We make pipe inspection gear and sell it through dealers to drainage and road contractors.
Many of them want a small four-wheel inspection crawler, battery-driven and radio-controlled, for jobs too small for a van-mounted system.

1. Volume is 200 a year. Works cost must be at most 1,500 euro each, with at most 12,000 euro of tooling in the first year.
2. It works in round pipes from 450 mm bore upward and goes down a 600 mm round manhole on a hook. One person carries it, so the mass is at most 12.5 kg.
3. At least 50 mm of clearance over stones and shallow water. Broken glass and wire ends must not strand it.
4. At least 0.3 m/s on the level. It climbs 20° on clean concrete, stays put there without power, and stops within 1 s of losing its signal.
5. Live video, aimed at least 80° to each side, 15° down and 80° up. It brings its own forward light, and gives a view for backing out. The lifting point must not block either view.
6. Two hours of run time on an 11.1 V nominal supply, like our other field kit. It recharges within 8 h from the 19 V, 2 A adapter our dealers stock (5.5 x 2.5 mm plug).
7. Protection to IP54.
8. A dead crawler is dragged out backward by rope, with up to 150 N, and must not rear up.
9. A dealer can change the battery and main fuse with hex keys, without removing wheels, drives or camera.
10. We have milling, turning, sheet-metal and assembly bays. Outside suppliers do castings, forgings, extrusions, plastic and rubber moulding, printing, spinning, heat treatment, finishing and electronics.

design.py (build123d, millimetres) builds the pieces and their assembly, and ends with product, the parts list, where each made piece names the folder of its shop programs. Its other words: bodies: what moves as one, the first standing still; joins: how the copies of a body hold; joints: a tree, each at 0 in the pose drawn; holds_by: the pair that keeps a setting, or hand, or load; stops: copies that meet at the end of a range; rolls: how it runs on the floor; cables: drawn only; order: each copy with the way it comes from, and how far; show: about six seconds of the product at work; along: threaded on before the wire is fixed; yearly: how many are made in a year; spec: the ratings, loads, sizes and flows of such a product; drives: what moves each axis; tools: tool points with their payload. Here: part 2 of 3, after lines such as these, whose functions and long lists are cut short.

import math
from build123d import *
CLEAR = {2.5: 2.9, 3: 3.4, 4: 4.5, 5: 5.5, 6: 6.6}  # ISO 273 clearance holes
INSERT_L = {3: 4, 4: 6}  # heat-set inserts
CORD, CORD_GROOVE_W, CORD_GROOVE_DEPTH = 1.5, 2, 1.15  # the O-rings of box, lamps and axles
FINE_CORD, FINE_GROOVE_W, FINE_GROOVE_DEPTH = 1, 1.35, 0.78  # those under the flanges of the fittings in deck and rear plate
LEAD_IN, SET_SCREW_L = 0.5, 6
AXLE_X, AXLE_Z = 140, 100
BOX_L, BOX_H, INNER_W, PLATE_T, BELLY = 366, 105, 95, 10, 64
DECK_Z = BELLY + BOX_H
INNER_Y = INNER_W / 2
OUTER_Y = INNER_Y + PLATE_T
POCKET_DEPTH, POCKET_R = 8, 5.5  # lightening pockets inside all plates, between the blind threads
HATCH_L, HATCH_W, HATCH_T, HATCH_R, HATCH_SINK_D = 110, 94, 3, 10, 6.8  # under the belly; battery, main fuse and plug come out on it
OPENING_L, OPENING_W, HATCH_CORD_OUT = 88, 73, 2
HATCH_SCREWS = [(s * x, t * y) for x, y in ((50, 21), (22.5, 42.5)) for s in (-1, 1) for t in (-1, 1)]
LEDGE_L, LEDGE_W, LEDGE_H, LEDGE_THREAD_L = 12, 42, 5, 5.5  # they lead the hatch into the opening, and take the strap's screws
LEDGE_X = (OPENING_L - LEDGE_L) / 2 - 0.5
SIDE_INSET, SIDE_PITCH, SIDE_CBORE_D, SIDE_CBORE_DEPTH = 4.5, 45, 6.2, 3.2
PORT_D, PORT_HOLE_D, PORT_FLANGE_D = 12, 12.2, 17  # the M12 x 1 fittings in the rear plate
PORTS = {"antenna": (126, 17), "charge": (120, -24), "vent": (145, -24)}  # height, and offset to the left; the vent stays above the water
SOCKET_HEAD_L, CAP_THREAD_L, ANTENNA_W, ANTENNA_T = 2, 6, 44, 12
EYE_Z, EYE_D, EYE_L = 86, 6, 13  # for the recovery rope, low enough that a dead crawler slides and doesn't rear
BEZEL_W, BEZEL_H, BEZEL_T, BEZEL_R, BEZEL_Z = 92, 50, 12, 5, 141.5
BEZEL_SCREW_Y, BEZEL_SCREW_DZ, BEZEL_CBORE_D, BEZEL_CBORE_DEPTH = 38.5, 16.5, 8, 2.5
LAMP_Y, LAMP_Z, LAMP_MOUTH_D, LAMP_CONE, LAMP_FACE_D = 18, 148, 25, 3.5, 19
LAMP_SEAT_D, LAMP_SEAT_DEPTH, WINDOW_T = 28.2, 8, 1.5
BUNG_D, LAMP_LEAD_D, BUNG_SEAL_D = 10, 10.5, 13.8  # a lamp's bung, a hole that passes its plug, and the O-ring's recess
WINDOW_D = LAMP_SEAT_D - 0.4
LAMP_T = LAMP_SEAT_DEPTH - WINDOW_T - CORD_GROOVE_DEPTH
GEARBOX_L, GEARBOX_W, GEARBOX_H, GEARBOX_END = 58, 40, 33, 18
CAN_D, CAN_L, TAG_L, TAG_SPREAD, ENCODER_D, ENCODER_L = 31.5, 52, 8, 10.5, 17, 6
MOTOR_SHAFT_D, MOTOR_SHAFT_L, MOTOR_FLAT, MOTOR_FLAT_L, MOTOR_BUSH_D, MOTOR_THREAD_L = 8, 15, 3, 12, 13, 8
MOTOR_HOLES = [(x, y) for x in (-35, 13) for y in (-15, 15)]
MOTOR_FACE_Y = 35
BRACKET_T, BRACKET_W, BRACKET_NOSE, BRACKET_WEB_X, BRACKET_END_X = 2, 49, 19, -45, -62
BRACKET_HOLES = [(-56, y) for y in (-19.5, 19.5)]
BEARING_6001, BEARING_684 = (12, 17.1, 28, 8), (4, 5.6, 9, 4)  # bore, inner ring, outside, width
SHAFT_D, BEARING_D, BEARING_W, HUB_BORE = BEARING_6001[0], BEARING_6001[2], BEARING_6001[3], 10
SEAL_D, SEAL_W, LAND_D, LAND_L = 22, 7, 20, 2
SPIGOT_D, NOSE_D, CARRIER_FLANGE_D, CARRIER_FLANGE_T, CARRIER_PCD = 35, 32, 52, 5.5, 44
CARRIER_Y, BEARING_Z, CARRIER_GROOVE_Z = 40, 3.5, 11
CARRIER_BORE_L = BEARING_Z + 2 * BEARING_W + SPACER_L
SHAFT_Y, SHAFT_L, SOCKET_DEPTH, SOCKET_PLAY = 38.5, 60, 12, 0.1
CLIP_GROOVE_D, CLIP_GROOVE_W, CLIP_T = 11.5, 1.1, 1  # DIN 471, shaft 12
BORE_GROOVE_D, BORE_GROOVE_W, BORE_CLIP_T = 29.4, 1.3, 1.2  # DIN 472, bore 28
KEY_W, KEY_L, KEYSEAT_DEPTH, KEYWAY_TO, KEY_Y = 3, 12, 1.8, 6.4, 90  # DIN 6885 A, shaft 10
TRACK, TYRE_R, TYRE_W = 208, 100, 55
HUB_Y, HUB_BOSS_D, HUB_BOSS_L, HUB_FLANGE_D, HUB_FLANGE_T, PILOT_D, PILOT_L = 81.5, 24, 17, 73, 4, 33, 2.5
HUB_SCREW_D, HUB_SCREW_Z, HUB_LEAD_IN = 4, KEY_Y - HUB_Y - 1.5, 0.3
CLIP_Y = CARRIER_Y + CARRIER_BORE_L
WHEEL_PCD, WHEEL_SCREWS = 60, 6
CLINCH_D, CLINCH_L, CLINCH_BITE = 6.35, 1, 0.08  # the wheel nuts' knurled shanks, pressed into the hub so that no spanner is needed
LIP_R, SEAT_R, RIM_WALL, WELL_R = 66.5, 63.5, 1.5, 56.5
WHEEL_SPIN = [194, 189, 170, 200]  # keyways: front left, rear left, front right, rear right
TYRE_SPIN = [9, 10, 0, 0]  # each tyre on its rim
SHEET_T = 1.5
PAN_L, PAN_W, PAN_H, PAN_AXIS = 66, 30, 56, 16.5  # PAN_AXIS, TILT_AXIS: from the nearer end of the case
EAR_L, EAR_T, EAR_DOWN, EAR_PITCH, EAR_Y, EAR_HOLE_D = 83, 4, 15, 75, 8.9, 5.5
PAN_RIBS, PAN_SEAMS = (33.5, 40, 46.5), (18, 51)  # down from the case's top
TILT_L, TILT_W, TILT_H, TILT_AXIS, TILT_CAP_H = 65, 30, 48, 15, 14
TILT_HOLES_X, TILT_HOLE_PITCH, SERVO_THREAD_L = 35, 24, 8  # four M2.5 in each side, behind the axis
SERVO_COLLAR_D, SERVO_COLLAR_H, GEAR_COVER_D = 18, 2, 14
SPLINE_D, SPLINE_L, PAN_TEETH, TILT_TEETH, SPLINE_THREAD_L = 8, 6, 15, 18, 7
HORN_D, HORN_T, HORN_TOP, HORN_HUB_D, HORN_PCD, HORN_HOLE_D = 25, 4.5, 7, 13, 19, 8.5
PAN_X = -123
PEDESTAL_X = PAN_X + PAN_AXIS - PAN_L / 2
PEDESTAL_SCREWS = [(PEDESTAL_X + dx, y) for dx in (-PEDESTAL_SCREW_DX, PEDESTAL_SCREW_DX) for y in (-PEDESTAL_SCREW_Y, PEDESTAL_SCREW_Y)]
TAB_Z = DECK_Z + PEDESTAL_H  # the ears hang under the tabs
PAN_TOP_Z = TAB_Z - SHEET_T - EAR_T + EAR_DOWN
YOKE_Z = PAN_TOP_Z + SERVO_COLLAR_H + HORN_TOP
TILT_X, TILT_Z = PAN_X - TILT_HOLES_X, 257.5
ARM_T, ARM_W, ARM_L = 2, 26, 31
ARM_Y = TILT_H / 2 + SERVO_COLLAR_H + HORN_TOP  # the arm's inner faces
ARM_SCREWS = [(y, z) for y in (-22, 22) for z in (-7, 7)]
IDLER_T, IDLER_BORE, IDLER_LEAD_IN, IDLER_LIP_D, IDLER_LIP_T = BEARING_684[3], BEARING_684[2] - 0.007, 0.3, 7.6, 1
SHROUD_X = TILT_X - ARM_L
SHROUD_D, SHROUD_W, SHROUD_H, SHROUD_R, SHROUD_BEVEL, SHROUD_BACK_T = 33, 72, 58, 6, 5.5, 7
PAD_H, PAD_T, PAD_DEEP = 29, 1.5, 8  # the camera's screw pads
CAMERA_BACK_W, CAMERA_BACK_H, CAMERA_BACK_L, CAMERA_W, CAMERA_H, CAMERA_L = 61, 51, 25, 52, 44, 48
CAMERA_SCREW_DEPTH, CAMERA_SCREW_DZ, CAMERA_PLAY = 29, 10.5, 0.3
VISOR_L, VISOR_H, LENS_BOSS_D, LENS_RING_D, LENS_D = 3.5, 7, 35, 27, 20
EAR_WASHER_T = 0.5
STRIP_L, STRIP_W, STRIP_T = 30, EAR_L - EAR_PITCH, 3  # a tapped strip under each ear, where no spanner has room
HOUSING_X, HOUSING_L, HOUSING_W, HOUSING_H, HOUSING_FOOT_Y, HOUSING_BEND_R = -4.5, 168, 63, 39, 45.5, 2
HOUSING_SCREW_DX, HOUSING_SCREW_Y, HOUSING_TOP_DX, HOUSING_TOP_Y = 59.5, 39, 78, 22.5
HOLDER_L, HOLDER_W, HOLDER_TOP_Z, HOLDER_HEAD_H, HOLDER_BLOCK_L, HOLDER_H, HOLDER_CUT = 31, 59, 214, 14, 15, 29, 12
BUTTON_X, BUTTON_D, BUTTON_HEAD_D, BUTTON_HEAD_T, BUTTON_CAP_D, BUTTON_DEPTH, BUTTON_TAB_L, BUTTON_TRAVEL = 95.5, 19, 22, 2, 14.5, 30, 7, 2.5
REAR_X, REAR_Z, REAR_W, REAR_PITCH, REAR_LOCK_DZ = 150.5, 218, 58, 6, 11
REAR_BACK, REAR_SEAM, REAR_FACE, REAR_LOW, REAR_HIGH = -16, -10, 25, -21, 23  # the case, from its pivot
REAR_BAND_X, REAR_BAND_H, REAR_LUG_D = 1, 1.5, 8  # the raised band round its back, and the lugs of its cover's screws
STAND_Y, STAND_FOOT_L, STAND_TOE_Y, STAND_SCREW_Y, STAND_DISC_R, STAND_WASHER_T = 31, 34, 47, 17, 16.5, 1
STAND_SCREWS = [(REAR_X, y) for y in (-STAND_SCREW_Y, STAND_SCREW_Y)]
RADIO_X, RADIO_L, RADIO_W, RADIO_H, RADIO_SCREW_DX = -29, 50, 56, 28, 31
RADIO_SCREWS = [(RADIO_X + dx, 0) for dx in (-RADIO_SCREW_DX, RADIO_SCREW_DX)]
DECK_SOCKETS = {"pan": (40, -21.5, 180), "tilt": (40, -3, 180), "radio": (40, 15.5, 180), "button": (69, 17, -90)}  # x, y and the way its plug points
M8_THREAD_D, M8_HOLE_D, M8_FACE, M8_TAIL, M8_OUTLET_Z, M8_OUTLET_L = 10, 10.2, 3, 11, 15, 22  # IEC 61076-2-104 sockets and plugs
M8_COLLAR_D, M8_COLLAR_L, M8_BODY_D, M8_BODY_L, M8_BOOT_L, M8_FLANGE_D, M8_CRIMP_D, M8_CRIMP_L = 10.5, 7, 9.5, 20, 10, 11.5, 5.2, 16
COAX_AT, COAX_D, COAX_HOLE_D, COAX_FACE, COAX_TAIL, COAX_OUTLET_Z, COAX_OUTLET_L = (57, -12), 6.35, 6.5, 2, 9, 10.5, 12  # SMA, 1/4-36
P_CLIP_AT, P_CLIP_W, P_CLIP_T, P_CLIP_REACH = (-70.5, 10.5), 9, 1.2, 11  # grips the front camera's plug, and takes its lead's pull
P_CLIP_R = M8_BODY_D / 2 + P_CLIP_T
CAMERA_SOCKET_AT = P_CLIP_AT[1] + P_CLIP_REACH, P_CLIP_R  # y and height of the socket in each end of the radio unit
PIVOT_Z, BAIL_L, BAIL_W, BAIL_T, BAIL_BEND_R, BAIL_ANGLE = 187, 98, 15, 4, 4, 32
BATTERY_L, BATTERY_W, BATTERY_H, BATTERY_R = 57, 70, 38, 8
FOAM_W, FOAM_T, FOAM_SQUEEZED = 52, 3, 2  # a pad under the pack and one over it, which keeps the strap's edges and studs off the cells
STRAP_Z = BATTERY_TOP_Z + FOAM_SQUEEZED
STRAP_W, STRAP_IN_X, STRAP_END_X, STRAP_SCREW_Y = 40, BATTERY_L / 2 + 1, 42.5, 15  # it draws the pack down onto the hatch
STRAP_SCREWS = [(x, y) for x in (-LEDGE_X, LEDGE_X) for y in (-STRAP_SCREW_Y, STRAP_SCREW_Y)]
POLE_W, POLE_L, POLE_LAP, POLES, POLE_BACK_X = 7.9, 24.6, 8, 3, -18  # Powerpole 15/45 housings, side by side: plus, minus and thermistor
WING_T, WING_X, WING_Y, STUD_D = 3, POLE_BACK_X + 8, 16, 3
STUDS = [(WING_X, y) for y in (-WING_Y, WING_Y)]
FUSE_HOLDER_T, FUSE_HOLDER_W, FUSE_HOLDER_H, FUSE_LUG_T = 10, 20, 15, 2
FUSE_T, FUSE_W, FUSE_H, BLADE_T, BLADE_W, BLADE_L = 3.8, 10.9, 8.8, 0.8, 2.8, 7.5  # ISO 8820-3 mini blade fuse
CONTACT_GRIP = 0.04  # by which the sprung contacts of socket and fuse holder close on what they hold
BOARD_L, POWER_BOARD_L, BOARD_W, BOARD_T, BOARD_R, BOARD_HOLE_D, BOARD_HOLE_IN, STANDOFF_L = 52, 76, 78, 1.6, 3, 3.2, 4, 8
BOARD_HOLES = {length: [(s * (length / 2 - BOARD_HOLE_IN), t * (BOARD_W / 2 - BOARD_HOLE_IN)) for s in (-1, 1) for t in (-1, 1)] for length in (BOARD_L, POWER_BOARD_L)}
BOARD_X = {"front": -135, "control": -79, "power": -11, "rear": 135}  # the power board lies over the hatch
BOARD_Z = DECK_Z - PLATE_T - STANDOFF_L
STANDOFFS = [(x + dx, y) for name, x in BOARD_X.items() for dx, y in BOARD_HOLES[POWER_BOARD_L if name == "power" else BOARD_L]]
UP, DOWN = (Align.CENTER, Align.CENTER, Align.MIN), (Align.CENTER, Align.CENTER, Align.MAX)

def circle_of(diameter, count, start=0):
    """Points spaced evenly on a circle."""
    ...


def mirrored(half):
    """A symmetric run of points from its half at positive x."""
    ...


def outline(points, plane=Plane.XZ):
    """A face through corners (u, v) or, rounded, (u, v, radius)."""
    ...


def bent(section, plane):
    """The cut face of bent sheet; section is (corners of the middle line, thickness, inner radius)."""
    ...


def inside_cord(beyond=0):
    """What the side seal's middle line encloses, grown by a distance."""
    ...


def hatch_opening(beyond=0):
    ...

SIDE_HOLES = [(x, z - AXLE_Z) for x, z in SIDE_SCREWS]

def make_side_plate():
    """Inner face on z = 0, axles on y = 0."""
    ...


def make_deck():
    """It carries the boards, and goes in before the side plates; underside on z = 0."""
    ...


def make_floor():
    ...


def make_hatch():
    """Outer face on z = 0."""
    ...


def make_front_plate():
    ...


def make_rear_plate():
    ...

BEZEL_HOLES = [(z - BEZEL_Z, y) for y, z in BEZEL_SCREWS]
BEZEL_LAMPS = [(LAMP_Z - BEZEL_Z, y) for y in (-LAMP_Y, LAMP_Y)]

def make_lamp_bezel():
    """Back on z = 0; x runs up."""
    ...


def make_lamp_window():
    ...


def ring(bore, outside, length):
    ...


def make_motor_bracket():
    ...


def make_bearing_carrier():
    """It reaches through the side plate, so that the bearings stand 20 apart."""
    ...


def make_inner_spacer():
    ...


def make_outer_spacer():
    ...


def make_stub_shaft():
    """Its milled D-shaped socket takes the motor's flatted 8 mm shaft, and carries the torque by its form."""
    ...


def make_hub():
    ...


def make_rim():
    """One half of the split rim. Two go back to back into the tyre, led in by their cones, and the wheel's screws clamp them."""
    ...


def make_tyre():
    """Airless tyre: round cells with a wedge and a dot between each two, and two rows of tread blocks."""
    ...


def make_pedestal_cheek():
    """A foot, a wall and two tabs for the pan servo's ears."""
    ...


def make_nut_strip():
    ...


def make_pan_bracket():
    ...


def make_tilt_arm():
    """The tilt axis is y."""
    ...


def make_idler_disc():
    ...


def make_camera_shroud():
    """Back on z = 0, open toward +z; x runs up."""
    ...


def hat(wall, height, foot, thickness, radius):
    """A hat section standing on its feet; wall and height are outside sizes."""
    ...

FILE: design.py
# ---------------------------------------------------------------- battery and boards
BATTERY_STRAP = hat(STRAP_IN_X + SHEET_T, STRAP_Z + SHEET_T - BELLY - LEDGE_H, STRAP_END_X, SHEET_T, SHEET_T)


def make_battery_strap():
    with BuildPart() as strap:
        extrude(bent(BATTERY_STRAP, Plane.XZ), amount=STRAP_W / 2, both=True)
        corners = strap.edges().filter_by(Axis.Z).group_by(Axis.X)
        fillet(corners[0] + corners[-1], 4)
        with Locations(*STRAP_SCREWS):
            Hole(CLEAR[3] / 2)
        with Locations(*STUDS):
            Hole(STUD_D / 2)
    return strap.part


def make_battery_pad():
    with BuildPart() as pad:
        with BuildSketch():
            RectangleRounded(BATTERY_L - 2 * BATTERY_R, FOAM_W, 3)
        extrude(amount=FOAM_T)
    return pad.part


def bare_board(length=BOARD_L):
    with BuildPart() as board:
        with BuildSketch():
            RectangleRounded(length, BOARD_W, BOARD_R)
            with Locations(*BOARD_HOLES[length]):
                Circle(BOARD_HOLE_D / 2, mode=Mode.SUBTRACT)
        extrude(amount=BOARD_T)
    return board.part


def make_motor_board():
    return bare_board()


def make_power_board():
    return bare_board(POWER_BOARD_L)


def make_control_board():
    return bare_board()


# ---------------------------------------------------------------- bought: gear motor, mounting face on z = 0
GEARBOX_X = GEARBOX_END - GEARBOX_L / 2
CAN_END_X = GEARBOX_END - GEARBOX_L - CAN_L


def make_gearbox():
    with BuildPart() as gearbox:
        with Locations((GEARBOX_X, 0)):
            Box(GEARBOX_L, GEARBOX_W, GEARBOX_H, align=DOWN)
        fillet(gearbox.edges().filter_by(Axis.Z), 3)
        Cylinder(MOTOR_BUSH_D / 2, 1, align=UP)
        Hole(MOTOR_SHAFT_D / 2 + 0.05, GEARBOX_H - 2)
        with Locations(*MOTOR_HOLES):
            Hole(2, MOTOR_THREAD_L)
    return gearbox.part


def make_motor_can():
    with BuildPart() as can:
        with Locations(Location((CAN_END_X, 0, -GEARBOX_H / 2), (0, 90, 0))):
            Cylinder(CAN_D / 2, CAN_L, align=UP)
            fillet(can.faces().sort_by(Axis.X)[0].edges(), 1.5)
            Cylinder(ENCODER_D / 2, ENCODER_L, align=DOWN)
        with Locations(*[(CAN_END_X - TAG_L / 2, y, -GEARBOX_H / 2) for y in (-TAG_SPREAD, TAG_SPREAD)]):
            Box(TAG_L, 0.5, 2.8)
    return can.part


def make_motor_shaft():
    with BuildPart() as shaft:
        with Locations((0, 0, MOTOR_SHAFT_L)):
            Cylinder(MOTOR_SHAFT_D / 2, MOTOR_SHAFT_L + GEARBOX_H - 2, align=DOWN)
        chamfer(shaft.edges().filter_by(GeomType.CIRCLE), 0.4)
        with Locations((MOTOR_FLAT + MOTOR_SHAFT_D / 2, 0, MOTOR_SHAFT_L)):
            Box(MOTOR_SHAFT_D, MOTOR_SHAFT_D, MOTOR_FLAT_L, align=DOWN, mode=Mode.SUBTRACT)
    return shaft.part


# ---------------------------------------------------------------- bought: servos, the case's top on z = 0, the output on z
PAN_MID_X, TILT_MID_X = PAN_AXIS - PAN_L / 2, TILT_AXIS - TILT_L / 2


def make_pan_servo():
    with BuildPart() as case:
        with BuildSketch():
            with Locations((PAN_MID_X, 0)):
                RectangleRounded(PAN_L, PAN_W, 1.5)
        extrude(amount=-PAN_H)
        chamfer(case.faces().sort_by(Axis.Z)[-1].edges(), 0.8)
        for z in PAN_SEAMS:  # between lid, middle and floor
            with BuildSketch(Plane.XY.offset(-z)):
                with Locations((PAN_MID_X, 0)):
                    Rectangle(PAN_L + 1, PAN_W + 1)
                    RectangleRounded(PAN_L - 0.6, PAN_W - 0.6, 1.2, mode=Mode.SUBTRACT)
            extrude(amount=0.4, mode=Mode.SUBTRACT)
        with BuildSketch(Plane.XY.offset(-EAR_DOWN)):
            with Locations((PAN_MID_X, 0)):
                RectangleRounded(EAR_L, PAN_W, 2.5)
                with GridLocations(EAR_PITCH, 2 * EAR_Y, 2, 2):
                    Circle(EAR_HOLE_D / 2, mode=Mode.SUBTRACT)
        extrude(amount=EAR_T)
        with Locations(*[(PAN_MID_X + s * PAN_L / 2, 0, -z) for s in (-1, 1) for z in PAN_RIBS]):  # cooling ribs
            Box(3, PAN_W, 2, mode=Mode.SUBTRACT)
        Cylinder(SERVO_COLLAR_D / 2, SERVO_COLLAR_H, align=UP)
        with Locations((-SERVO_COLLAR_D / 2 - 2, 0)):
            Cylinder(GEAR_COVER_D / 2, SERVO_COLLAR_H, align=UP)
        Hole(SPLINE_D / 2 + 0.05, 8)
    return case.part


TILT_SERVO_THREADS = [(-TILT_HOLES_X + s * TILT_HOLE_PITCH / 2, t * TILT_HOLE_PITCH / 2) for s in (-1, 1) for t in (-1, 1)]


def tilt_block(top, height):
    """A part of the case; its broken edges are the seams."""
    with BuildPart() as block:
        with BuildSketch(Plane.XY.offset(top)):
            with Locations((TILT_MID_X, 0)):
                RectangleRounded(TILT_L, TILT_W, 2)
        extrude(amount=-height)
        chamfer(block.edges().filter_by(Plane.XY), 0.4)
    return block.part


def make_tilt_servo_top():
    with BuildPart() as cap:
        add(tilt_block(0, TILT_CAP_H))
        Cylinder(SERVO_COLLAR_D / 2, SERVO_COLLAR_H, align=UP)
        Hole(SPLINE_D / 2 + 0.05, 8)
        with Locations(*TILT_SERVO_THREADS):
            Hole(1.25, SERVO_THREAD_L)
    return cap.part


def make_tilt_servo_middle():
    return tilt_block(-TILT_CAP_H, TILT_H - 2 * TILT_CAP_H)


STUB_L = SERVO_COLLAR_H + HORN_TOP


def make_tilt_servo_bottom():
    """With the stub for the idler's bearing, in line with the output."""
    with BuildPart() as cap:
        add(tilt_block(TILT_CAP_H - TILT_H, TILT_CAP_H))
        with Locations((0, 0, -TILT_H)):
            Cylinder(SERVO_COLLAR_D / 2, SERVO_COLLAR_H, align=DOWN)
            Cylinder(BEARING_684[1] / 2, STUB_L - IDLER_T, align=DOWN)
            Cylinder(BEARING_684[0] / 2, STUB_L, align=DOWN)
        with Locations((0, 0, -TILT_H - STUB_L), *[(x, y, -TILT_H) for x, y in TILT_SERVO_THREADS]):
            Hole(1.25, SERVO_THREAD_L)
    return cap.part


def spline_section(count):
    with BuildSketch() as teeth:
        tips, roots = circle_of(SPLINE_D, count), circle_of(SPLINE_D - 1, count, 180 / count)
        Polygon(*[p for pair in zip(tips, roots) for p in pair], align=None)
    return teeth.sketch


def make_servo_output(teeth, screw_d):
    """The collar's top is on z = 0."""
    with BuildPart() as output:
        Cylinder(SPLINE_D / 2, 7.5, align=DOWN)
        extrude(spline_section(teeth), amount=SPLINE_L)
        with Locations((0, 0, SPLINE_L)):
            Hole(screw_d / 2, SPLINE_THREAD_L)
    return output.part


def make_servo_horn(teeth, screw_d):
    with BuildPart() as horn:
        with Locations((0, 0, HORN_TOP)):
            Cylinder(HORN_D / 2, HORN_T, align=DOWN)
            Cylinder(HORN_HUB_D / 2, HORN_TOP - 0.5, align=DOWN)
            Hole(CLEAR[screw_d] / 2)
        extrude(spline_section(teeth), amount=SPLINE_L, mode=Mode.SUBTRACT)
        with PolarLocations(HORN_PCD / 2, 4):
            Hole(1.5)
    return horn.part


# ---------------------------------------------------------------- bought: cameras, lamps and electrics
CAMERA_THREAD_Z, CAMERA_PAD_Y, CAMERA_THREAD_L = CAMERA_SCREW_DEPTH - SHROUD_BACK_T, CAMERA_BACK_W / 2 + PAD_T, 7


def lens():
    """A stepped lens barrel standing on z = 0."""
    with BuildPart() as barrel:
        Cylinder(LENS_BOSS_D / 2, 3, align=UP)
        chamfer(barrel.edges().sort_by(Axis.Z)[-1], 1.5)
        with Locations((0, 0, 2.5)):
            add(ring(LENS_RING_D - 1.5, LENS_RING_D, 0.5), mode=Mode.SUBTRACT)
        with Locations((0, 0, 1.5)):
            Cone(LENS_D / 2 - 2, LENS_D / 2, 1.5, align=UP, mode=Mode.SUBTRACT)
        with Locations((0, 0, 1.5)):
            Cylinder(4, 1.2, align=UP)
        fillet(barrel.edges().filter_by(GeomType.CIRCLE).sort_by(SortBy.RADIUS)[:2].sort_by(Axis.Z)[-1], 1)
    return barrel.part


def make_front_camera():
    """Back on z = 0, looking along z; x runs up."""
    with BuildPart() as camera:
        with BuildSketch():
            RectangleRounded(CAMERA_BACK_H, CAMERA_BACK_W, 2)
        extrude(amount=CAMERA_BACK_L)
        with BuildSketch():
            RectangleRounded(CAMERA_H, CAMERA_W, 4.5)
        extrude(amount=CAMERA_L)
        fillet(camera.faces().sort_by(Axis.Z)[-1].edges(), 1)
        top = CAMERA_H / 2 + 1
        visor = [(top, CAMERA_BACK_L), (top, CAMERA_L + VISOR_L), (top - VISOR_H / 2, CAMERA_L + VISOR_L), (top - VISOR_H, CAMERA_L - 1), (top - VISOR_H, CAMERA_BACK_L)]
        extrude(outline(visor), amount=CAMERA_W / 2 + 0.5, both=True)
        fillet(camera.edges().filter_by(Axis.Z).filter_by_position(Axis.Z, CAMERA_BACK_L + 1, CAMERA_L).group_by(Axis.X)[-1], 2)
        with BuildSketch(Plane.XY.offset(CAMERA_BACK_L)):  # the seam round the front cover
            RectangleRounded(CAMERA_BACK_H - 2, CAMERA_BACK_W - 3, 1.5)
            RectangleRounded(CAMERA_BACK_H - 3.2, CAMERA_BACK_W - 4.2, 0.9, mode=Mode.SUBTRACT)
        extrude(amount=-0.6, mode=Mode.SUBTRACT)
        with Locations((0, 0, CAMERA_BACK_L)):
            Box(PAD_H, 2 * CAMERA_PAD_Y, PAD_DEEP, align=DOWN)
        with Locations((-1, 0, CAMERA_L)):
            add(lens())
        with Locations(*[Location((x, s * CAMERA_PAD_Y, CAMERA_THREAD_Z), (90, 0, 0)) for x in (-CAMERA_SCREW_DZ, CAMERA_SCREW_DZ) for s in (-1, 1)]):
            Hole(1.5, CAMERA_THREAD_L)
    return camera.part


def make_rear_camera():
    """The pivot is y; it looks along +x."""
    middle, height = (REAR_LOW + REAR_HIGH) / 2, REAR_HIGH - REAR_LOW
    with BuildPart() as camera:
        with BuildSketch(Plane.YZ.offset(REAR_BACK)):
            with Locations((0, middle)):
                RectangleRounded(REAR_W, height, 5)
        extrude(amount=REAR_FACE - REAR_BACK)
        fillet(camera.faces().sort_by(Axis.X)[0].edges(), 1.5)
        with BuildSketch(Plane.YZ.offset(REAR_BACK)):  # the back cover's dome
            with Locations((0, middle)):
                RectangleRounded(REAR_W - 6, height - 6, 14)
        extrude(amount=-4, taper=50)
        with Locations(Location((REAR_BACK, 0, 0), (0, -90, 0))):  # the cable's boss
            Cone(7, 4, 7, align=UP)
        with BuildSketch(Plane.YZ.offset(REAR_SEAM)):  # the sun hood
            with Locations((0, REAR_HIGH - 3)):
                RectangleRounded(REAR_W + 1, 9, 4)
        extrude(amount=REAR_FACE - REAR_SEAM + 3)
        tip, low = REAR_FACE + 3, REAR_HIGH - 7.5
        extrude(outline([(tip, low), (tip, low + 4), (REAR_FACE, low)]), amount=REAR_W, both=True, mode=Mode.SUBTRACT)
        with BuildSketch(Plane.YZ.offset(REAR_SEAM)):  # the band
            with Locations((0, REAR_HIGH - 3 + REAR_BAND_H / 2)):
                RectangleRounded(REAR_W + 2, 9 + REAR_BAND_H, 4)
        extrude(amount=REAR_BAND_X - REAR_SEAM)
        lugs = [(s * (REAR_W + 1 - REAR_LUG_D) / 2, z) for s in (-1, 1) for z in (REAR_LOW + 3.5, REAR_HIGH - 1.5)]
        with BuildSketch(Plane.YZ.offset(REAR_BACK - 1)):
            with Locations(*lugs):
                Circle(REAR_LUG_D / 2)
        extrude(amount=REAR_SEAM - REAR_BACK + 1)
        with BuildSketch(Plane.YZ.offset(REAR_BACK - 1)):  # the cover's sunk screws
            with Locations(*lugs):
                Circle(2.6)
                Circle(2.2, mode=Mode.SUBTRACT)
                Rectangle(2.6, 0.6)
                Rectangle(0.6, 2.6)
        extrude(amount=0.8, mode=Mode.SUBTRACT)
        with BuildSketch(Plane.YZ.offset(REAR_SEAM)):  # the cover's seam
            with Locations((0, middle)):
                Rectangle(REAR_W + 10, height + 10)
                RectangleRounded(REAR_W - 1.2, height - 1.2, 4.4, mode=Mode.SUBTRACT)
        extrude(amount=0.8, mode=Mode.SUBTRACT)
        with Locations(Location((REAR_FACE, 0, -1), (0, 90, 0))):
            add(lens())
            with GridLocations(9, REAR_W - 13, 3, 2):  # infrared lamps
                Cylinder(2.5, 1.5, align=UP)
        with BuildSketch(Plane.XZ):
            Circle(STAND_DISC_R - 1.5)
        extrude(amount=STAND_Y, both=True)
        with Locations(*[Location((0, s * STAND_Y, z), (90, 0, 0)) for z in (-REAR_LOCK_DZ, REAR_LOCK_DZ) for s in (-1, 1)]):
            Hole(1.5, 6)
    return camera.part


def make_camera_stand():
    """The rear camera's own pressed stand, on z = 0."""
    h, w = REAR_Z - DECK_Z, STAND_FOOT_L / 2
    section = mirrored([(STAND_Y + SHEET_T / 2, SHEET_T / 2), (STAND_Y + SHEET_T / 2, h + STAND_DISC_R + 1)]), SHEET_T, SHEET_T
    with BuildPart() as stand:
        extrude(bent(section, Plane.YZ), amount=w, both=True)
        with BuildSketch(Plane.XZ):
            Polygon(*mirrored([(w, 0), (w, 4), (10.5, h - 22), (11.5, h - 10)])[::-1], align=None)
            with Locations((0, h)):
                Circle(STAND_DISC_R)
            Polygon(*mirrored([(11, SHEET_T), (7, h - 27)]), align=None, mode=Mode.SUBTRACT)
            with Locations((0, h)), PolarLocations(0, 2):  # the slots in which the camera is aimed
                SlotArc(Edge.make_circle(REAR_LOCK_DZ, start_angle=35, end_angle=145), CLEAR[3], mode=Mode.SUBTRACT)
        extrude(amount=2 * STAND_Y, both=True, mode=Mode.INTERSECT)
        with Locations(*[Location((0, s * (STAND_Y + SHEET_T), h), (-90 * s, 0, 0)) for s in (-1, 1)]):  # the embossed pivots
            Cone(7, 6, 1, align=UP)
        with BuildSketch():  # the toes, lanced from the legs
            RectangleRounded(14, 2 * STAND_TOE_Y, 5)
        extrude(amount=SHEET_T)
        with Locations(*[(0, y) for _, y in STAND_SCREWS]):
            Hole(CLEAR[4] / 2, 2 * SHEET_T)
    return stand.part


def make_lamp():
    with BuildPart() as lamp:
        Cylinder(WINDOW_D / 2, LAMP_T, align=UP)
        Cylinder(BUNG_D / 2, PLATE_T, align=DOWN)  # the lead's moulded bung
        with Locations((0, 0, LAMP_T)):
            Hole(LAMP_FACE_D / 2, 2)
    return lamp.part


def make_lamp_emitter():
    return ring(0, LAMP_FACE_D, 1.8)


def make_battery():
    with BuildPart() as pack:
        Box(BATTERY_L, BATTERY_W, BATTERY_H, align=UP)
        fillet(pack.edges().filter_by(Axis.Y), BATTERY_R)
    return pack.part


POLES_W = POLES * POLE_W


def make_battery_socket():
    """Its wires enter at x = 0; the wings take the strap's studs. Its contacts are part of it"""
    with BuildPart() as socket:
        Box(POLE_L, POLES_W, POLE_W, align=(Align.MIN, Align.CENTER, Align.MIN))
        with Locations((WING_X - POLE_BACK_X, 0)):
            Box(12, STRAP_W, WING_T, align=UP)
            with GridLocations(0, 2 * WING_Y, 1, 2):
                Hole(CLEAR[3] / 2)
        with Locations((POLE_L - POLE_LAP, 0, POLE_W / 2)):
            add(pole_hoods(CONTACT_GRIP), mode=Mode.SUBTRACT)
    return socket.part


def pole_hoods(grip=0):
    """Where the two halves lap; the hoods stand above the middle, so the plug goes in one way up only."""
    with BuildPart() as hoods:
        with Locations((0, 0, 0.8)), GridLocations(0, POLE_W, 1, POLES):
            Box(POLE_LAP, POLE_W - 2, POLE_W / 2 - grip, align=(Align.MIN, Align.CENTER, Align.CENTER))
    return hoods.part


def make_battery_plug():
    """Its contacts are part of it"""
    with BuildPart() as plug:
        Box(POLE_L - POLE_LAP, POLES_W, POLE_W, align=(Align.MIN, Align.CENTER, Align.MIN))
        with Locations((-POLE_LAP, 0, POLE_W / 2)):
            add(pole_hoods())
    return plug.part


def fuse_blades(grip=0):
    with BuildPart() as blades:
        with GridLocations(0, FUSE_W - BLADE_W, 1, 2):
            Box(BLADE_T - grip, BLADE_W, BLADE_L, align=DOWN)
    return blades.part


def make_fuse_holder():
    with BuildPart() as holder:
        Box(FUSE_HOLDER_T, FUSE_HOLDER_W, FUSE_HOLDER_H, align=UP)
        Box(FUSE_HOLDER_T, 2 * STRAP_SCREW_Y + 8, FUSE_LUG_T, align=UP)
        with GridLocations(0, 2 * STRAP_SCREW_Y, 1, 2):
            Hole(CLEAR[3] / 2)
        with Locations((0, 0, FUSE_HOLDER_H)):
            add(fuse_blades(CONTACT_GRIP), mode=Mode.SUBTRACT)
    return holder.part


def make_main_fuse():
    with BuildPart() as fuse:
        Box(FUSE_T, FUSE_W, FUSE_H, align=UP)
        add(fuse_blades())
    return fuse.part


RADIO_ENDS = [Location((s * RADIO_L / 2, *CAMERA_SOCKET_AT), (0, 90 * s, 0)) for s in (-1, 1)]  # front, rear


def make_radio_unit():
    with BuildPart() as radio:
        Box(RADIO_L, RADIO_W, RADIO_H, align=UP)
        fillet(radio.edges().filter_by(Axis.X).group_by(Axis.Z)[-1], 3)
        Box(2 * RADIO_SCREW_DX + 10, 14, SHEET_T, align=UP)
        with Locations(*[(x - RADIO_X, y) for x, y in RADIO_SCREWS]):
            Hole(CLEAR[4] / 2)
        with Locations(*RADIO_ENDS):
            Hole(M8_THREAD_D / 2, M8_TAIL)
    return radio.part


def make_camera_socket():
    """Potted into the radio unit. Its contacts are part of it"""
    with BuildPart() as socket:
        Cylinder(M8_FLANGE_D / 2, M8_FACE, align=UP)
        Cylinder(M8_THREAD_D / 2, M8_TAIL, align=DOWN)
        with Locations((0, 0, M8_FACE)):
            Hole(4, 7)
    return socket.part


def make_camera_plug():
    """Straight, so that it passes the shroud. Contacts, screw collar and crimp sleeve are one part"""
    with BuildPart() as plug:
        Cylinder(M8_COLLAR_D / 2, M8_COLLAR_L, align=UP)
        Cylinder(M8_CRIMP_D / 2, M8_CRIMP_L, align=UP)
        Cylinder(4, 6, align=DOWN)
    return plug.part


def make_plug_boot():
    """Moulded over the crimp sleeve and the camera's lead."""
    with BuildPart() as moulding:
        with Locations((0, 0, M8_BODY_L)):
            Cylinder(M8_BODY_D / 2, M8_BODY_L - M8_COLLAR_L, align=DOWN)
            Cone(0.4 * M8_BODY_D, 3.2, M8_BOOT_L, align=UP)
            Hole(M8_CRIMP_D / 2)
    return moulding.part


def hexagon(across_flats, height, bore=0):
    with BuildPart() as part:
        with BuildSketch():
            RegularPolygon(across_flats / 2, 6, major_radius=False)
        extrude(amount=height)
        if bore:
            Hole(bore / 2)
    return part.part


def flange_groove(thread_d):
    """For the O-ring round a fitting's thread."""
    return ring(thread_d, thread_d + 2 * FINE_GROOVE_W, FINE_GROOVE_DEPTH)

def make_deck_socket():
    """Its contacts are part of it"""
    with BuildPart() as socket:
        add(hexagon(14, M8_FACE))
        add(flange_groove(M8_THREAD_D), mode=Mode.SUBTRACT)
        Cylinder(M8_THREAD_D / 2, M8_TAIL, align=DOWN)
        with Locations((0, 0, M8_FACE)):
            Hole(4, 7)
    return socket.part


def angled_plug(body_d, outlet_z, outlet_l, outlet_d):
    """A moulded elbow that stands on z = 0; its lead leaves along x."""
    with BuildPart() as elbow:
        Cylinder(body_d / 2, outlet_z + body_d / 2, align=UP)
        fillet(elbow.edges().sort_by(Axis.Z)[-1], 1.5)
        with Locations(Location((0, 0, outlet_z), (0, 90, 0))):
            Cone(0.4 * body_d, outlet_d / 2, outlet_l, align=UP)
    return elbow.part


def make_deck_plug():
    """Its screw collar is part of it"""
    with BuildPart() as plug:
        add(angled_plug(M8_BODY_D, M8_OUTLET_Z, M8_OUTLET_L, 5.5))
        Cylinder(M8_COLLAR_D / 2, M8_COLLAR_L, align=UP)
        Cylinder(4, 6, align=DOWN)
    return plug.part


def make_coax_socket():
    """Threaded at both ends."""
    with BuildPart() as socket:
        add(hexagon(11, COAX_FACE))
        add(flange_groove(COAX_D), mode=Mode.SUBTRACT)
        Cylinder(COAX_D / 2, COAX_FACE + 5, align=UP)
        Cylinder(COAX_D / 2, COAX_TAIL, align=DOWN)
    return socket.part


def make_coax_plug():
    """Its coupling nut is part of it"""
    with BuildPart() as plug:
        add(angled_plug(7, COAX_OUTLET_Z, COAX_OUTLET_L, 4))
        add(hexagon(8, 6.5))
        Hole(COAX_D / 2, 5.5)
    return plug.part


def make_antenna():
    """It looks along z, at the operator, and stands on a boss, so that water drains from behind it."""
    with BuildPart() as antenna:
        with BuildSketch(Plane.XY.offset(SOCKET_HEAD_L)):
            RectangleRounded(ANTENNA_W, ANTENNA_W, 8)
        extrude(amount=ANTENNA_T - SOCKET_HEAD_L)
        fillet(antenna.faces().sort_by(Axis.Z)[-1].edges(), 4)
        Cylinder(PORT_FLANGE_D / 2, SOCKET_HEAD_L, align=UP)
        add(flange_groove(PORT_D), mode=Mode.SUBTRACT)
        Cylinder(PORT_D / 2, 10, align=DOWN)
    return antenna.part


def make_vent():
    """Its membrane is part of it; the box is leak-tested through its hole"""
    with BuildPart() as vent:
        add(hexagon(PORT_FLANGE_D, 4))
        Cylinder(7.5, 6.5, align=UP)
        fillet(vent.edges().sort_by(Axis.Z)[-1], 1.5)
        add(flange_groove(PORT_D), mode=Mode.SUBTRACT)
        Cylinder(PORT_D / 2, 7, align=DOWN)
        with Locations((0, 0, -7)):
            Hole(3.5, 7)
    return vent.part


def make_tow_eye():
    with BuildPart() as eye:
        with Locations(Location((0, 0, 18), (90, 0, 0))):
            Torus(14, 4)
        Cone(10, 8, 6, align=UP)
        Cylinder(EYE_D / 2, EYE_L, align=DOWN)
    return eye.part


def make_p_clip():
    """The screw is on z; the plug lies along x."""
    with BuildPart() as clip:
        with BuildSketch(Plane.YZ):
            with Locations((-P_CLIP_W / 2, 0)):
                Rectangle(P_CLIP_W / 2 + P_CLIP_REACH, 2 * P_CLIP_T, align=Align.MIN)
            with Locations((P_CLIP_REACH, P_CLIP_R)):
                Circle(P_CLIP_R)
                Circle(M8_BODY_D / 2, mode=Mode.SUBTRACT)
        extrude(amount=P_CLIP_W / 2, both=True)
        Hole(CLEAR[4] / 2)
    return clip.part


def make_button_body():
    with BuildPart() as body:
        Cylinder(BUTTON_HEAD_D / 2, BUTTON_HEAD_T, align=UP)
        chamfer(body.edges().sort_by(Axis.Z)[-1], 0.8)
        Cylinder(BUTTON_D / 2, 16, align=DOWN)
        Cylinder(BUTTON_D / 2 - 1, BUTTON_DEPTH, align=DOWN)
        with Locations((0, -4.75, -BUTTON_DEPTH), (0, 4.75, -BUTTON_DEPTH)):
            Box(2.8, 0.5, BUTTON_TAB_L, align=DOWN)
        Hole(BUTTON_CAP_D / 2 + 0.1, BUTTON_TRAVEL + 0.6)
    return body.part


def make_button_cap():
    with BuildPart() as cap:
        with Locations((0, 0, -0.5)):  # it stays under the bezel, on which the bail comes to lie
            Cylinder(BUTTON_CAP_D / 2, 2.2, align=UP)
        fillet(cap.edges().sort_by(Axis.Z)[-1], 0.25)
    return cap.part


def make_charge_socket():
    with BuildPart() as socket:
        Cylinder(PORT_FLANGE_D / 2, SOCKET_HEAD_L, align=UP)
        add(flange_groove(PORT_D), mode=Mode.SUBTRACT)
        Cylinder(PORT_D / 2, SOCKET_HEAD_L + CAP_THREAD_L, align=UP)
        Cylinder(PORT_D / 2, 10, align=DOWN)
        with Locations((0, 0, SOCKET_HEAD_L + CAP_THREAD_L)):
            Hole(2.85, 10)
        with Locations((0, 0, SOCKET_HEAD_L + CAP_THREAD_L - 10)):
            Cylinder(1.25, 8, align=UP)
        with Locations((0, -3.5, -10), (0, 3.5, -10)):
            Box(2.5, 0.5, 4, align=DOWN)
    return socket.part


def make_charge_cap():
    """Its gasket is part of it"""
    with BuildPart() as cap:
        Cylinder(8, CAP_THREAD_L + 3, align=UP)
        chamfer(cap.edges().sort_by(Axis.Z)[-1], 1)
        Hole(PORT_D / 2, CAP_THREAD_L + 1)
    return cap.part


# ---------------------------------------------------------------- bought: standard parts
SCREW_HEADS = {  # diameter, height, edge radius, socket
    "ISO4762": {3: (5.5, 3, 0.3, 2.5), 4: (7, 4, 0.4, 3), 5: (8.5, 5, 0.5, 4)},
    "ISO7380": {3: (5.7, 1.65, 1.35, 2), 4: (7.6, 2.2, 1.85, 2.5), 6: (10.5, 3.3, 2.75, 4)},
    "ISO7045": {2.5: (5, 2.1, 1.1, 2.6), 3: (5.6, 2.4, 1.3, 3), 4: (8, 3.1, 1.7, 4.4)},
}


def make_screw(standard, d, length):
    head_d, head_h, edge, socket = SCREW_HEADS[standard][d]
    with BuildPart() as screw:
        Cylinder(head_d / 2, head_h, align=UP)
        fillet(screw.edges().sort_by(Axis.Z)[-1], edge)
        Cylinder(d / 2, length, align=DOWN)
        with BuildSketch(Plane.XY.offset(head_h)):
            if standard == "ISO7045":
                Rectangle(socket, socket / 4)
                Rectangle(socket / 4, socket)
            else:
                RegularPolygon(socket / 2, 6, major_radius=False)
        extrude(amount=-0.55 * head_h, mode=Mode.SUBTRACT)
    return screw.part


def make_hatch_screw():
    """Countersunk; the top of its head is on z = 0."""
    with BuildPart() as screw:
        Cone(1.5, 3.36, 1.86, align=DOWN)
        Cylinder(1.5, 8, align=DOWN)
        with BuildSketch():
            RegularPolygon(1, 6, major_radius=False)
        extrude(amount=-1.1, mode=Mode.SUBTRACT)
    return screw.part


def make_set_screw(d):
    with BuildPart() as screw:
        Cylinder(d / 2, SET_SCREW_L, align=DOWN)
        chamfer(screw.edges().sort_by(Axis.Z)[0], 0.5)
        with BuildSketch():
            RegularPolygon(d / 4, 6, major_radius=False)
        extrude(amount=-2, mode=Mode.SUBTRACT)
    return screw.part


def make_locknut(d):
    across_flats, hex_h, height = {3: (5.5, 2.4, 4), 5: (8, 4.7, 6.2), 6: (10, 5.2, 7)}[d]
    with BuildPart() as nut:
        add(hexagon(across_flats, hex_h))
        Cylinder(0.46 * across_flats, height, align=UP)
        Hole(d / 2)
    return nut.part


def make_wheel_nut():
    with BuildPart() as nut:
        add(make_locknut(5))
        Cylinder((CLINCH_D + CLINCH_BITE) / 2, CLINCH_L, align=DOWN)
        Hole(2.5)
    return nut.part


def make_insert(d):
    with BuildPart() as insert:
        Cylinder((d + 1) / 2, INSERT_L[d], align=DOWN)
        Hole(d / 2)
    return insert.part


def make_stud():
    with BuildPart() as stud:
        Cylinder(STUD_D / 2, 10, align=UP)
        chamfer(stud.edges().sort_by(Axis.Z)[-1], 0.35)
    return stud.part


def make_standoff():
    with BuildPart() as standoff:
        add(hexagon(5.5, STANDOFF_L))
        Cylinder(1.5, 6, align=DOWN)
        with Locations((0, 0, STANDOFF_L)):
            Hole(1.5, 6)
    return standoff.part


def make_inner_ring(bearing):
    return ring(bearing[0], bearing[1], bearing[3])


def make_outer_ring(bearing):
    _, inner, outside, width = bearing
    with BuildPart() as outer:
        add(ring(inner + 0.1, outside, width))
        chamfer(outer.edges().filter_by(GeomType.CIRCLE).group_by(SortBy.RADIUS)[-1], 0.3)
        with Locations((0, 0, 0), (0, 0, width)):  # the seals lie below the ring's faces
            Hole(0.41 * outside, 0.3)
    return outer.part


def make_shaft_seal():
    """Open side on z = 0. That side faces the water and is packed with grease, so that pressure closes the sprung lip and seats the back on its shoulder."""
    r, h = SHAFT_D / 2, (SEAL_D - SHAFT_D) / 2
    shell = [(0.93, 1), (1, 0.9), (1, 0.1), (0.93, 0), (0.76, 0), (0.72, 0.05), (0.72, 0.72)]
    lips = [(0.42, 0.72), (0.35, 0.58), (0.56, 0.34), (0.42, 0.05), (0.32, 0.05), (0, 0.28), (0.28, 0.72), (0, 0.93), (0.05, 1)]
    with BuildPart() as seal:
        revolve(outline([(r + a * h, b * SEAL_W) for a, b in shell + lips]), Axis.Z)
    return seal.part


def make_circlip():
    r = CLIP_GROOVE_D / 2
    with BuildPart() as clip:
        with BuildSketch():
            with Locations((0, 0.35)):
                Circle(r + 1.45)
            with Locations((0, -r - 0.6)):
                RectangleRounded(8.4, 3.8, 1)
            Circle(r, mode=Mode.SUBTRACT)
            Rectangle(2.4, 2 * r, align=(Align.CENTER, Align.MAX), mode=Mode.SUBTRACT)
            with Locations((-2.7, -r - 1.2), (2.7, -r - 1.2)):
                Circle(0.75, mode=Mode.SUBTRACT)
        extrude(amount=CLIP_T)
    return clip.part


def make_bore_circlip():
    r = BORE_GROOVE_D / 2
    with BuildPart() as clip:
        with BuildSketch():
            Circle(r)
            with Locations((0, -0.7)):
                Circle(r - 2.2, mode=Mode.SUBTRACT)
            with Locations((-4.6, 3.4 - r), (4.6, 3.4 - r)):
                Circle(2.3)
                Circle(1, mode=Mode.SUBTRACT)
            Rectangle(5, 2 * r, align=(Align.CENTER, Align.MAX), mode=Mode.SUBTRACT)
        extrude(amount=BORE_CLIP_T)
    return clip.part


def make_key():
    with BuildPart() as key:
        with BuildSketch():
            SlotOverall(KEY_L, KEY_W)
        extrude(amount=KEY_W)
    return key.part


def make_o_ring(bore, cord=CORD):
    with BuildPart() as o_ring:
        Torus((bore + cord) / 2, cord / 2)
    return o_ring.part


def cord_round(plan):
    """An endless cord, as it lies in its groove."""
    path = plan.face().outer_wire()
    with BuildPart() as cord:
        with BuildSketch(Plane(path @ 0, z_dir=path % 0)):
            Circle(CORD / 2)
        sweep(path=path)
    return cord.part


def make_side_seal():
    return cord_round(inside_cord())


def make_hatch_seal():
    return cord_round(hatch_opening(HATCH_CORD_OUT))


# ---------------------------------------------------------------- places
def z_at(z):
    return Pos(0, 0, z)


FLIP = Rot(180, 0, 0)
SIDES = [Rot(90, 0, 0), Rot(0, 0, 180) * Rot(90, 0, 0)]  # left, right: z points outward, y up
WHEEL_NAMES = ["front left wheel", "rear left wheel", "front right wheel", "rear right wheel"]
WHEEL_AT = [(x, side) for side in (0, 1) for x in (-AXLE_X, AXLE_X)]
AXLES = [Pos(x, 0, AXLE_Z) * SIDES[side] for x, side in WHEEL_AT]
SPUN = [axle * Rot(0, 0, spin) for axle, spin in zip(AXLES, WHEEL_SPIN)]
MOTORS = [axle * Rot(0, 0, turn) * z_at(MOTOR_FACE_Y) for axle, turn in zip(AXLES, (180, 0, 0, 180))]
SIDE_PLATES = [z_at(AXLE_Z) * side * z_at(INNER_Y) for side in SIDES]
BEARING_YS = [CARRIER_Y + BEARING_Z, CLIP_Y - BEARING_W]
FORWARD = Rot(0, -90, 0)  # z points forward, x up
FRONT = Pos(PLATE_T - BOX_L / 2, 0, BELLY) * FORWARD
REAR = Rot(0, 0, 180) * FRONT
BEZEL = Pos(-BOX_L / 2, 0, BEZEL_Z) * FORWARD
LAMPS = [BEZEL * Pos(x, y) for x, y in BEZEL_LAMPS]
PORT = {name: REAR * Pos(z - BELLY, y, PLATE_T) for name, (z, y) in PORTS.items()}
SOCKETS = {name: Pos(x, y, DECK_Z) * Rot(0, 0, turn) for name, (x, y, turn) in DECK_SOCKETS.items()}
COAX = Pos(*COAX_AT, DECK_Z) * Rot(0, 0, 180)
UNDER_SKIN = z_at(POCKET_DEPTH - PLATE_T) * FLIP  # a panel nut, on a pocket's floor
IN_FLANGE = z_at(FINE_GROOVE_DEPTH / 2)
HATCH = z_at(BELLY - HATCH_T)
STRAP = z_at(BELLY + LEDGE_H)
STRAP_TOP_Z, STRAP_FOOT_Z = STRAP_Z + SHEET_T, BELLY + LEDGE_H + SHEET_T
BATTERY_SOCKET = Pos(POLE_BACK_X, 0, STRAP_TOP_Z)
FUSE_HOLDER = Pos(-LEDGE_X, 0, STRAP_FOOT_Z)
RADIO = Pos(RADIO_X, 0, DECK_Z)
CAMERA_SOCKETS = [RADIO * end for end in RADIO_ENDS]
REAR_CAMERA = Pos(REAR_X, 0, REAR_Z) * Rot(0, REAR_PITCH, 0)
BOARDS = {name: Pos(x, 0, BOARD_Z) * Rot(0, 0, 180 * (name == "rear")) * FLIP for name, x in BOARD_X.items()}
PAN_SERVO = Pos(PAN_X, 0, PAN_TOP_Z)
PAN_OUTPUT = PAN_SERVO * z_at(SERVO_COLLAR_H) * Rot(0, 0, 45)
EARS = [Pos(PEDESTAL_X + s * EAR_PITCH / 2, t * EAR_Y, TAB_Z) for s in (-1, 1) for t in (-1, 1)]
TILT_SIDES = [Pos(TILT_X, 0, TILT_Z) * side * Rot(0, 0, 180) for side in SIDES]
TILT_SERVO = TILT_SIDES[0] * z_at(TILT_H / 2)
TILT_OUTPUT = TILT_SERVO * z_at(SERVO_COLLAR_H)
IDLER = TILT_SIDES[1] * z_at(ARM_Y - IDLER_T)
SHROUD = Pos(SHROUD_X, 0, TILT_Z) * FORWARD
HOLDER_SCREWS = [(HOUSING_X + HOUSING_TOP_DX, y) for y in (-HOUSING_TOP_Y, HOUSING_TOP_Y)]
BUTTON = Pos(BUTTON_X, 0, HOLDER_TOP_Z)
PIVOTS = [z_at(PIVOT_Z) * side for side in SIDES]


def on_deck(points, above=SHEET_T):
    return [Pos(x, y, DECK_Z + above) for x, y in points]


def many(places, piece):
    return [place * piece for place in places]


if __name__ == "__main__":
    cap_m4x8, button_m4x8, button_m3x6 = make_screw("ISO4762", 4, 8), make_screw("ISO7380", 4, 8), make_screw("ISO7380", 3, 6)
    pan_m3x6, cap_m3x6 = make_screw("ISO7045", 3, 6), make_screw("ISO4762", 3, 6)
    assembly = Compound(children=[
        z_at(BELLY) * make_floor(),  # Floor-1
        HATCH * make_hatch(),  # Hatch-1
        z_at(BELLY + CORD_GROOVE_DEPTH / 2) * make_hatch_seal(),  # Hatch seal-1
        *many([HATCH * Pos(x, y, 0.04) * FLIP for x, y in HATCH_SCREWS], make_hatch_screw()),  # Hatch screw
        z_at(DECK_Z - PLATE_T) * make_deck(),  # Deck-1
        FRONT * make_front_plate(),  # Front plate-1
        REAR * make_rear_plate(),  # Rear plate-1
        *many(SIDE_PLATES, make_side_plate()),  # Side plate
        *many([p * z_at(CORD_GROOVE_DEPTH / 2) for p in SIDE_PLATES], make_side_seal()),  # Side seal
        *many([p * Pos(x, y, PLATE_T - SIDE_CBORE_DEPTH) for p in SIDE_PLATES for x, y in SIDE_HOLES], make_screw("ISO4762", 3, 12)),  # Side screw
        BEZEL * make_lamp_bezel(),  # Lamp bezel-1
        *many(LAMPS, make_lamp()),  # Lamp
        *many([p * z_at(LAMP_T - 2) for p in LAMPS], make_lamp_emitter()),  # Lamp emitter
        *many([p * z_at(LAMP_T) for p in LAMPS], make_lamp_window()),  # Lamp window
        *many([p * z_at(LAMP_SEAT_DEPTH - CORD_GROOVE_DEPTH / 2) for p in LAMPS], make_o_ring(LAMP_MOUTH_D)),  # Window O-ring
        *many([p * z_at(-CORD_GROOVE_DEPTH / 2) for p in LAMPS], make_o_ring(BUNG_D)),  # Lamp O-ring
        *many([BEZEL * Pos(x, y, BEZEL_T - BEZEL_CBORE_DEPTH) for x, y in BEZEL_HOLES], make_screw("ISO4762", 4, 16)),  # Bezel screw
        PORT["charge"] * make_charge_socket(),  # Charge socket-1
        PORT["charge"] * z_at(SOCKET_HEAD_L) * make_charge_cap(),  # Charge cap-1
        PORT["antenna"] * make_antenna(),  # Antenna-1
        PORT["vent"] * make_vent(),  # Vent-1
        REAR * Pos(EYE_Z - BELLY, 0, PLATE_T) * make_tow_eye(),  # Tow eye-1
        *many([p * IN_FLANGE for p in PORT.values()], make_o_ring(PORT_D, FINE_CORD)),  # Port O-ring
        *many([p * UNDER_SKIN for p in PORT.values()], hexagon(14, 2.5, PORT_D)),  # Socket nut
        *many(MOTORS, make_gearbox()),  # Gearbox
        *many(MOTORS, make_motor_can()),  # Motor
        *many([p * z_at(MOTOR_FACE_Y) for p in SPUN], make_motor_shaft()),  # Motor shaft
        *many(MOTORS, make_motor_bracket()),  # Motor bracket
        *many([p * Pos(x, y, BRACKET_T) for p in MOTORS for x, y in MOTOR_HOLES], button_m4x8),  # Motor screw
        *many([p * Pos(x, y, INNER_Y - MOTOR_FACE_Y - BRACKET_T) * FLIP for p in MOTORS for x, y in BRACKET_HOLES], cap_m4x8),  # Bracket screw
        *many([p * z_at(CARRIER_Y) for p in AXLES], make_bearing_carrier()),  # Bearing carrier
        *many([p * z_at(CARRIER_Y + CARRIER_GROOVE_Z + CORD_GROOVE_W / 2) for p in AXLES], make_o_ring(32.5)),  # Carrier O-ring
        *many([p * Pos(x, y, OUTER_Y + CARRIER_FLANGE_T) for p in AXLES for x, y in circle_of(CARRIER_PCD, 4, 45)], make_screw("ISO4762", 4, 12)),  # Carrier screw
        *many([p * z_at(y) for p in AXLES for y in BEARING_YS], make_outer_ring(BEARING_6001)),  # Bearing outer ring
        *many([p * z_at(y) for p in AXLES for y in BEARING_YS], make_inner_ring(BEARING_6001)),  # Bearing inner ring
        *many([p * z_at(BEARING_YS[0] + BEARING_W) for p in AXLES], make_outer_spacer()),  # Outer spacer
        *many([p * z_at(BEARING_YS[0] + BEARING_W) for p in AXLES], make_inner_spacer()),  # Inner spacer
        *many([p * z_at(CARRIER_Y + CARRIER_BORE_L + LAND_L + SEAL_W) * FLIP for p in AXLES], make_shaft_seal()),  # Shaft seal
        *many([p * z_at(SHAFT_Y) for p in SPUN], make_stub_shaft()),  # Stub shaft
        *many([p * z_at(BEARING_YS[0] - BORE_CLIP_T) for p in AXLES], make_bore_circlip()),  # Bore circlip
        *many([p * z_at(CLIP_Y) for p in SPUN], make_circlip()),  # Circlip
        *many([p * z_at(KEY_Y) * Rot(0, 90, 0) * z_at(HUB_BORE / 2 - KEYSEAT_DEPTH) for p in SPUN], make_key()),  # Key
        *many([p * z_at(HUB_Y) for p in SPUN], make_hub()),  # Hub
        *many([p * z_at(HUB_Y + HUB_SCREW_Z) * Rot(0, 90, 0) * z_at(HUB_BORE / 2 - KEYSEAT_DEPTH + KEY_W + SET_SCREW_L) for p in SPUN], make_set_screw(HUB_SCREW_D)),  # Hub set screw
        *many([p * z_at(TRACK / 2) * half for p in SPUN for half in (FLIP, Pos())], make_rim()),  # Rim
        *many([p * z_at(TRACK / 2) * Rot(0, 0, spin) for p, spin in zip(SPUN, TYRE_SPIN)], make_tyre()),  # Tyre
        *many([p * Pos(x, y, TRACK / 2 + RIM_WALL) for p in SPUN for x, y in circle_of(WHEEL_PCD, WHEEL_SCREWS)], make_screw("ISO4762", 5, 18)),  # Wheel screw
        *many([p * Pos(x, y, HUB_Y + HUB_BOSS_L) * FLIP for p in SPUN for x, y in circle_of(WHEEL_PCD, WHEEL_SCREWS)], make_wheel_nut()),  # Wheel nut
        *many([z_at(BELLY), z_at(STRAP_Z - FOAM_T)], make_battery_pad()),  # Battery pad
        z_at(BELLY + FOAM_SQUEEZED) * make_battery(),  # Battery-1
        STRAP * make_battery_strap(),  # Battery strap-1
        *many([Pos(x, y, STRAP_FOOT_Z) for x, y in STRAP_SCREWS if x > 0], cap_m3x6),  # Strap screw
        FUSE_HOLDER * make_fuse_holder(),  # Fuse holder-1
        *many([Pos(x, y, STRAP_FOOT_Z + FUSE_LUG_T) for x, y in STRAP_SCREWS if x < 0], make_screw("ISO4762", 3, 8)),  # Fuse holder screw
        FUSE_HOLDER * z_at(FUSE_HOLDER_H) * make_main_fuse(),  # Main fuse-1
        *many([Pos(x, y, STRAP_Z) for x, y in STUDS], make_stud()),  # Strap stud
        BATTERY_SOCKET * make_battery_socket(),  # Battery socket-1
        *many([Pos(x, y, STRAP_TOP_Z + WING_T) for x, y in STUDS], make_locknut(3)),  # Stud nut
        BATTERY_SOCKET * Pos(POLE_L, 0) * make_battery_plug(),  # Battery plug-1
        *many([Pos(x, y, DECK_Z - PLATE_T) * FLIP for x, y in STANDOFFS], make_standoff()),  # Standoff
        *many([BOARDS["front"], BOARDS["rear"]], make_motor_board()),  # Motor board
        BOARDS["power"] * make_power_board(),  # Power board-1
        BOARDS["control"] * make_control_board(),  # Control board-1
        *many([Pos(x, y, BOARD_Z - BOARD_T) * FLIP for x, y in STANDOFFS], pan_m3x6),  # Board screw
        *many([SOCKETS["pan"], SOCKETS["tilt"]], make_deck_socket()),  # Servo socket
        *many([SOCKETS[name] * z_at(M8_FACE) for name in ("pan", "tilt")], make_deck_plug()),  # Servo plug
        SOCKETS["radio"] * make_deck_socket(),  # Radio socket-1
        SOCKETS["radio"] * z_at(M8_FACE) * make_deck_plug(),  # Radio plug-1
        SOCKETS["button"] * make_deck_socket(),  # Button socket-1
        SOCKETS["button"] * z_at(M8_FACE) * make_deck_plug(),  # Button plug-1
        *many([p * IN_FLANGE for p in SOCKETS.values()], make_o_ring(M8_THREAD_D, FINE_CORD)),  # Socket O-ring
        *many([p * UNDER_SKIN for p in SOCKETS.values()], hexagon(13, 2.5, M8_THREAD_D)),  # Deck nut
        COAX * make_coax_socket(),  # Coax socket-1
        COAX * IN_FLANGE * make_o_ring(6.5, FINE_CORD),  # Coax O-ring-1
        COAX * UNDER_SKIN * hexagon(8, 2, COAX_D),  # Coax nut-1
        COAX * z_at(COAX_FACE) * make_coax_plug(),  # Coax plug-1
        *many([Pos(PEDESTAL_X, 0, DECK_Z) * Rot(0, 0, turn) for turn in (180, 0)], make_pedestal_cheek()),  # Pedestal cheek
        *many(on_deck(PEDESTAL_SCREWS), cap_m4x8),  # Pedestal screw
        PAN_SERVO * make_pan_servo(),  # Pan servo-1
        PAN_OUTPUT * make_servo_output(PAN_TEETH, 4),  # Pan output-1
        *many(EARS, ring(4.3, 8, EAR_WASHER_T)),  # Ear washer
        *many([p * z_at(EAR_WASHER_T) for p in EARS], make_screw("ISO7045", 4, 10)),  # Ear screw
        *many([Pos(PEDESTAL_X + s * EAR_PITCH / 2, 0, TAB_Z - SHEET_T - EAR_T - STRIP_T) for s in (-1, 1)], make_nut_strip()),  # Nut strip
        PAN_OUTPUT * make_servo_horn(PAN_TEETH, 4),  # Servo horn-1
        PAN_OUTPUT * z_at(HORN_TOP) * make_screw("ISO7045", 4, 6),  # Horn screw-1
        Pos(PAN_X, 0, YOKE_Z) * make_pan_bracket(),  # Pan bracket-1
        *many([Pos(PAN_X + x, y, YOKE_Z + SHEET_T) for x, y in circle_of(HORN_PCD, 4, 45)], button_m3x6),  # Pan bracket screw
        TILT_SERVO * make_tilt_servo_top(),  # Tilt servo top-1
        TILT_SERVO * make_tilt_servo_middle(),  # Tilt servo middle-1
        TILT_SERVO * make_tilt_servo_bottom(),  # Tilt servo bottom-1
        TILT_OUTPUT * make_servo_output(TILT_TEETH, 3),  # Tilt output-1
        TILT_OUTPUT * make_servo_horn(TILT_TEETH, 3),  # Tilt horn-1
        TILT_OUTPUT * z_at(HORN_TOP) * pan_m3x6,  # Tilt horn screw-1
        *many([Pos(PAN_X, 0, TILT_Z) * side * Pos(x + TILT_HOLES_X, y, TILT_H / 2 + SHEET_T) for side in SIDES for x, y in TILT_SERVO_THREADS], make_screw("ISO7045", 2.5, 8)),  # Servo screw
        IDLER * make_idler_disc(),  # Idler disc-1
        IDLER * make_outer_ring(BEARING_684),  # Idler outer ring-1
        IDLER * make_inner_ring(BEARING_684),  # Idler inner ring-1
        IDLER * z_at(IDLER_T) * make_screw("ISO7045", 2.5, 6),  # Idler screw-1
        Pos(TILT_X, 0, TILT_Z) * make_tilt_arm(),  # Tilt arm-1
        *many([p * Pos(x, y, ARM_Y + ARM_T) for p in TILT_SIDES for x, y in circle_of(HORN_PCD, 4)], cap_m3x6),  # Arm screw
        SHROUD * make_camera_shroud(),  # Camera shroud-1
        *many([SHROUD * Pos(z, y) * FLIP for y, z in ARM_SCREWS], make_insert(3)),  # Shroud insert
        *many([SHROUD * Pos(z, y, -ARM_T) * FLIP for y, z in ARM_SCREWS], cap_m3x6),  # Shroud screw
        SHROUD * z_at(SHROUD_BACK_T) * make_front_camera(),  # Front camera-1
        *many([Pos(SHROUD_X - CAMERA_SCREW_DEPTH, 0, TILT_Z + dz) * side * z_at(SHROUD_W / 2) for side in SIDES for dz in (-CAMERA_SCREW_DZ, CAMERA_SCREW_DZ)], make_screw("ISO7380", 3, 10)),  # Camera screw
        RADIO * make_radio_unit(),  # Radio unit-1
        *many(CAMERA_SOCKETS, make_camera_socket()),  # Camera socket
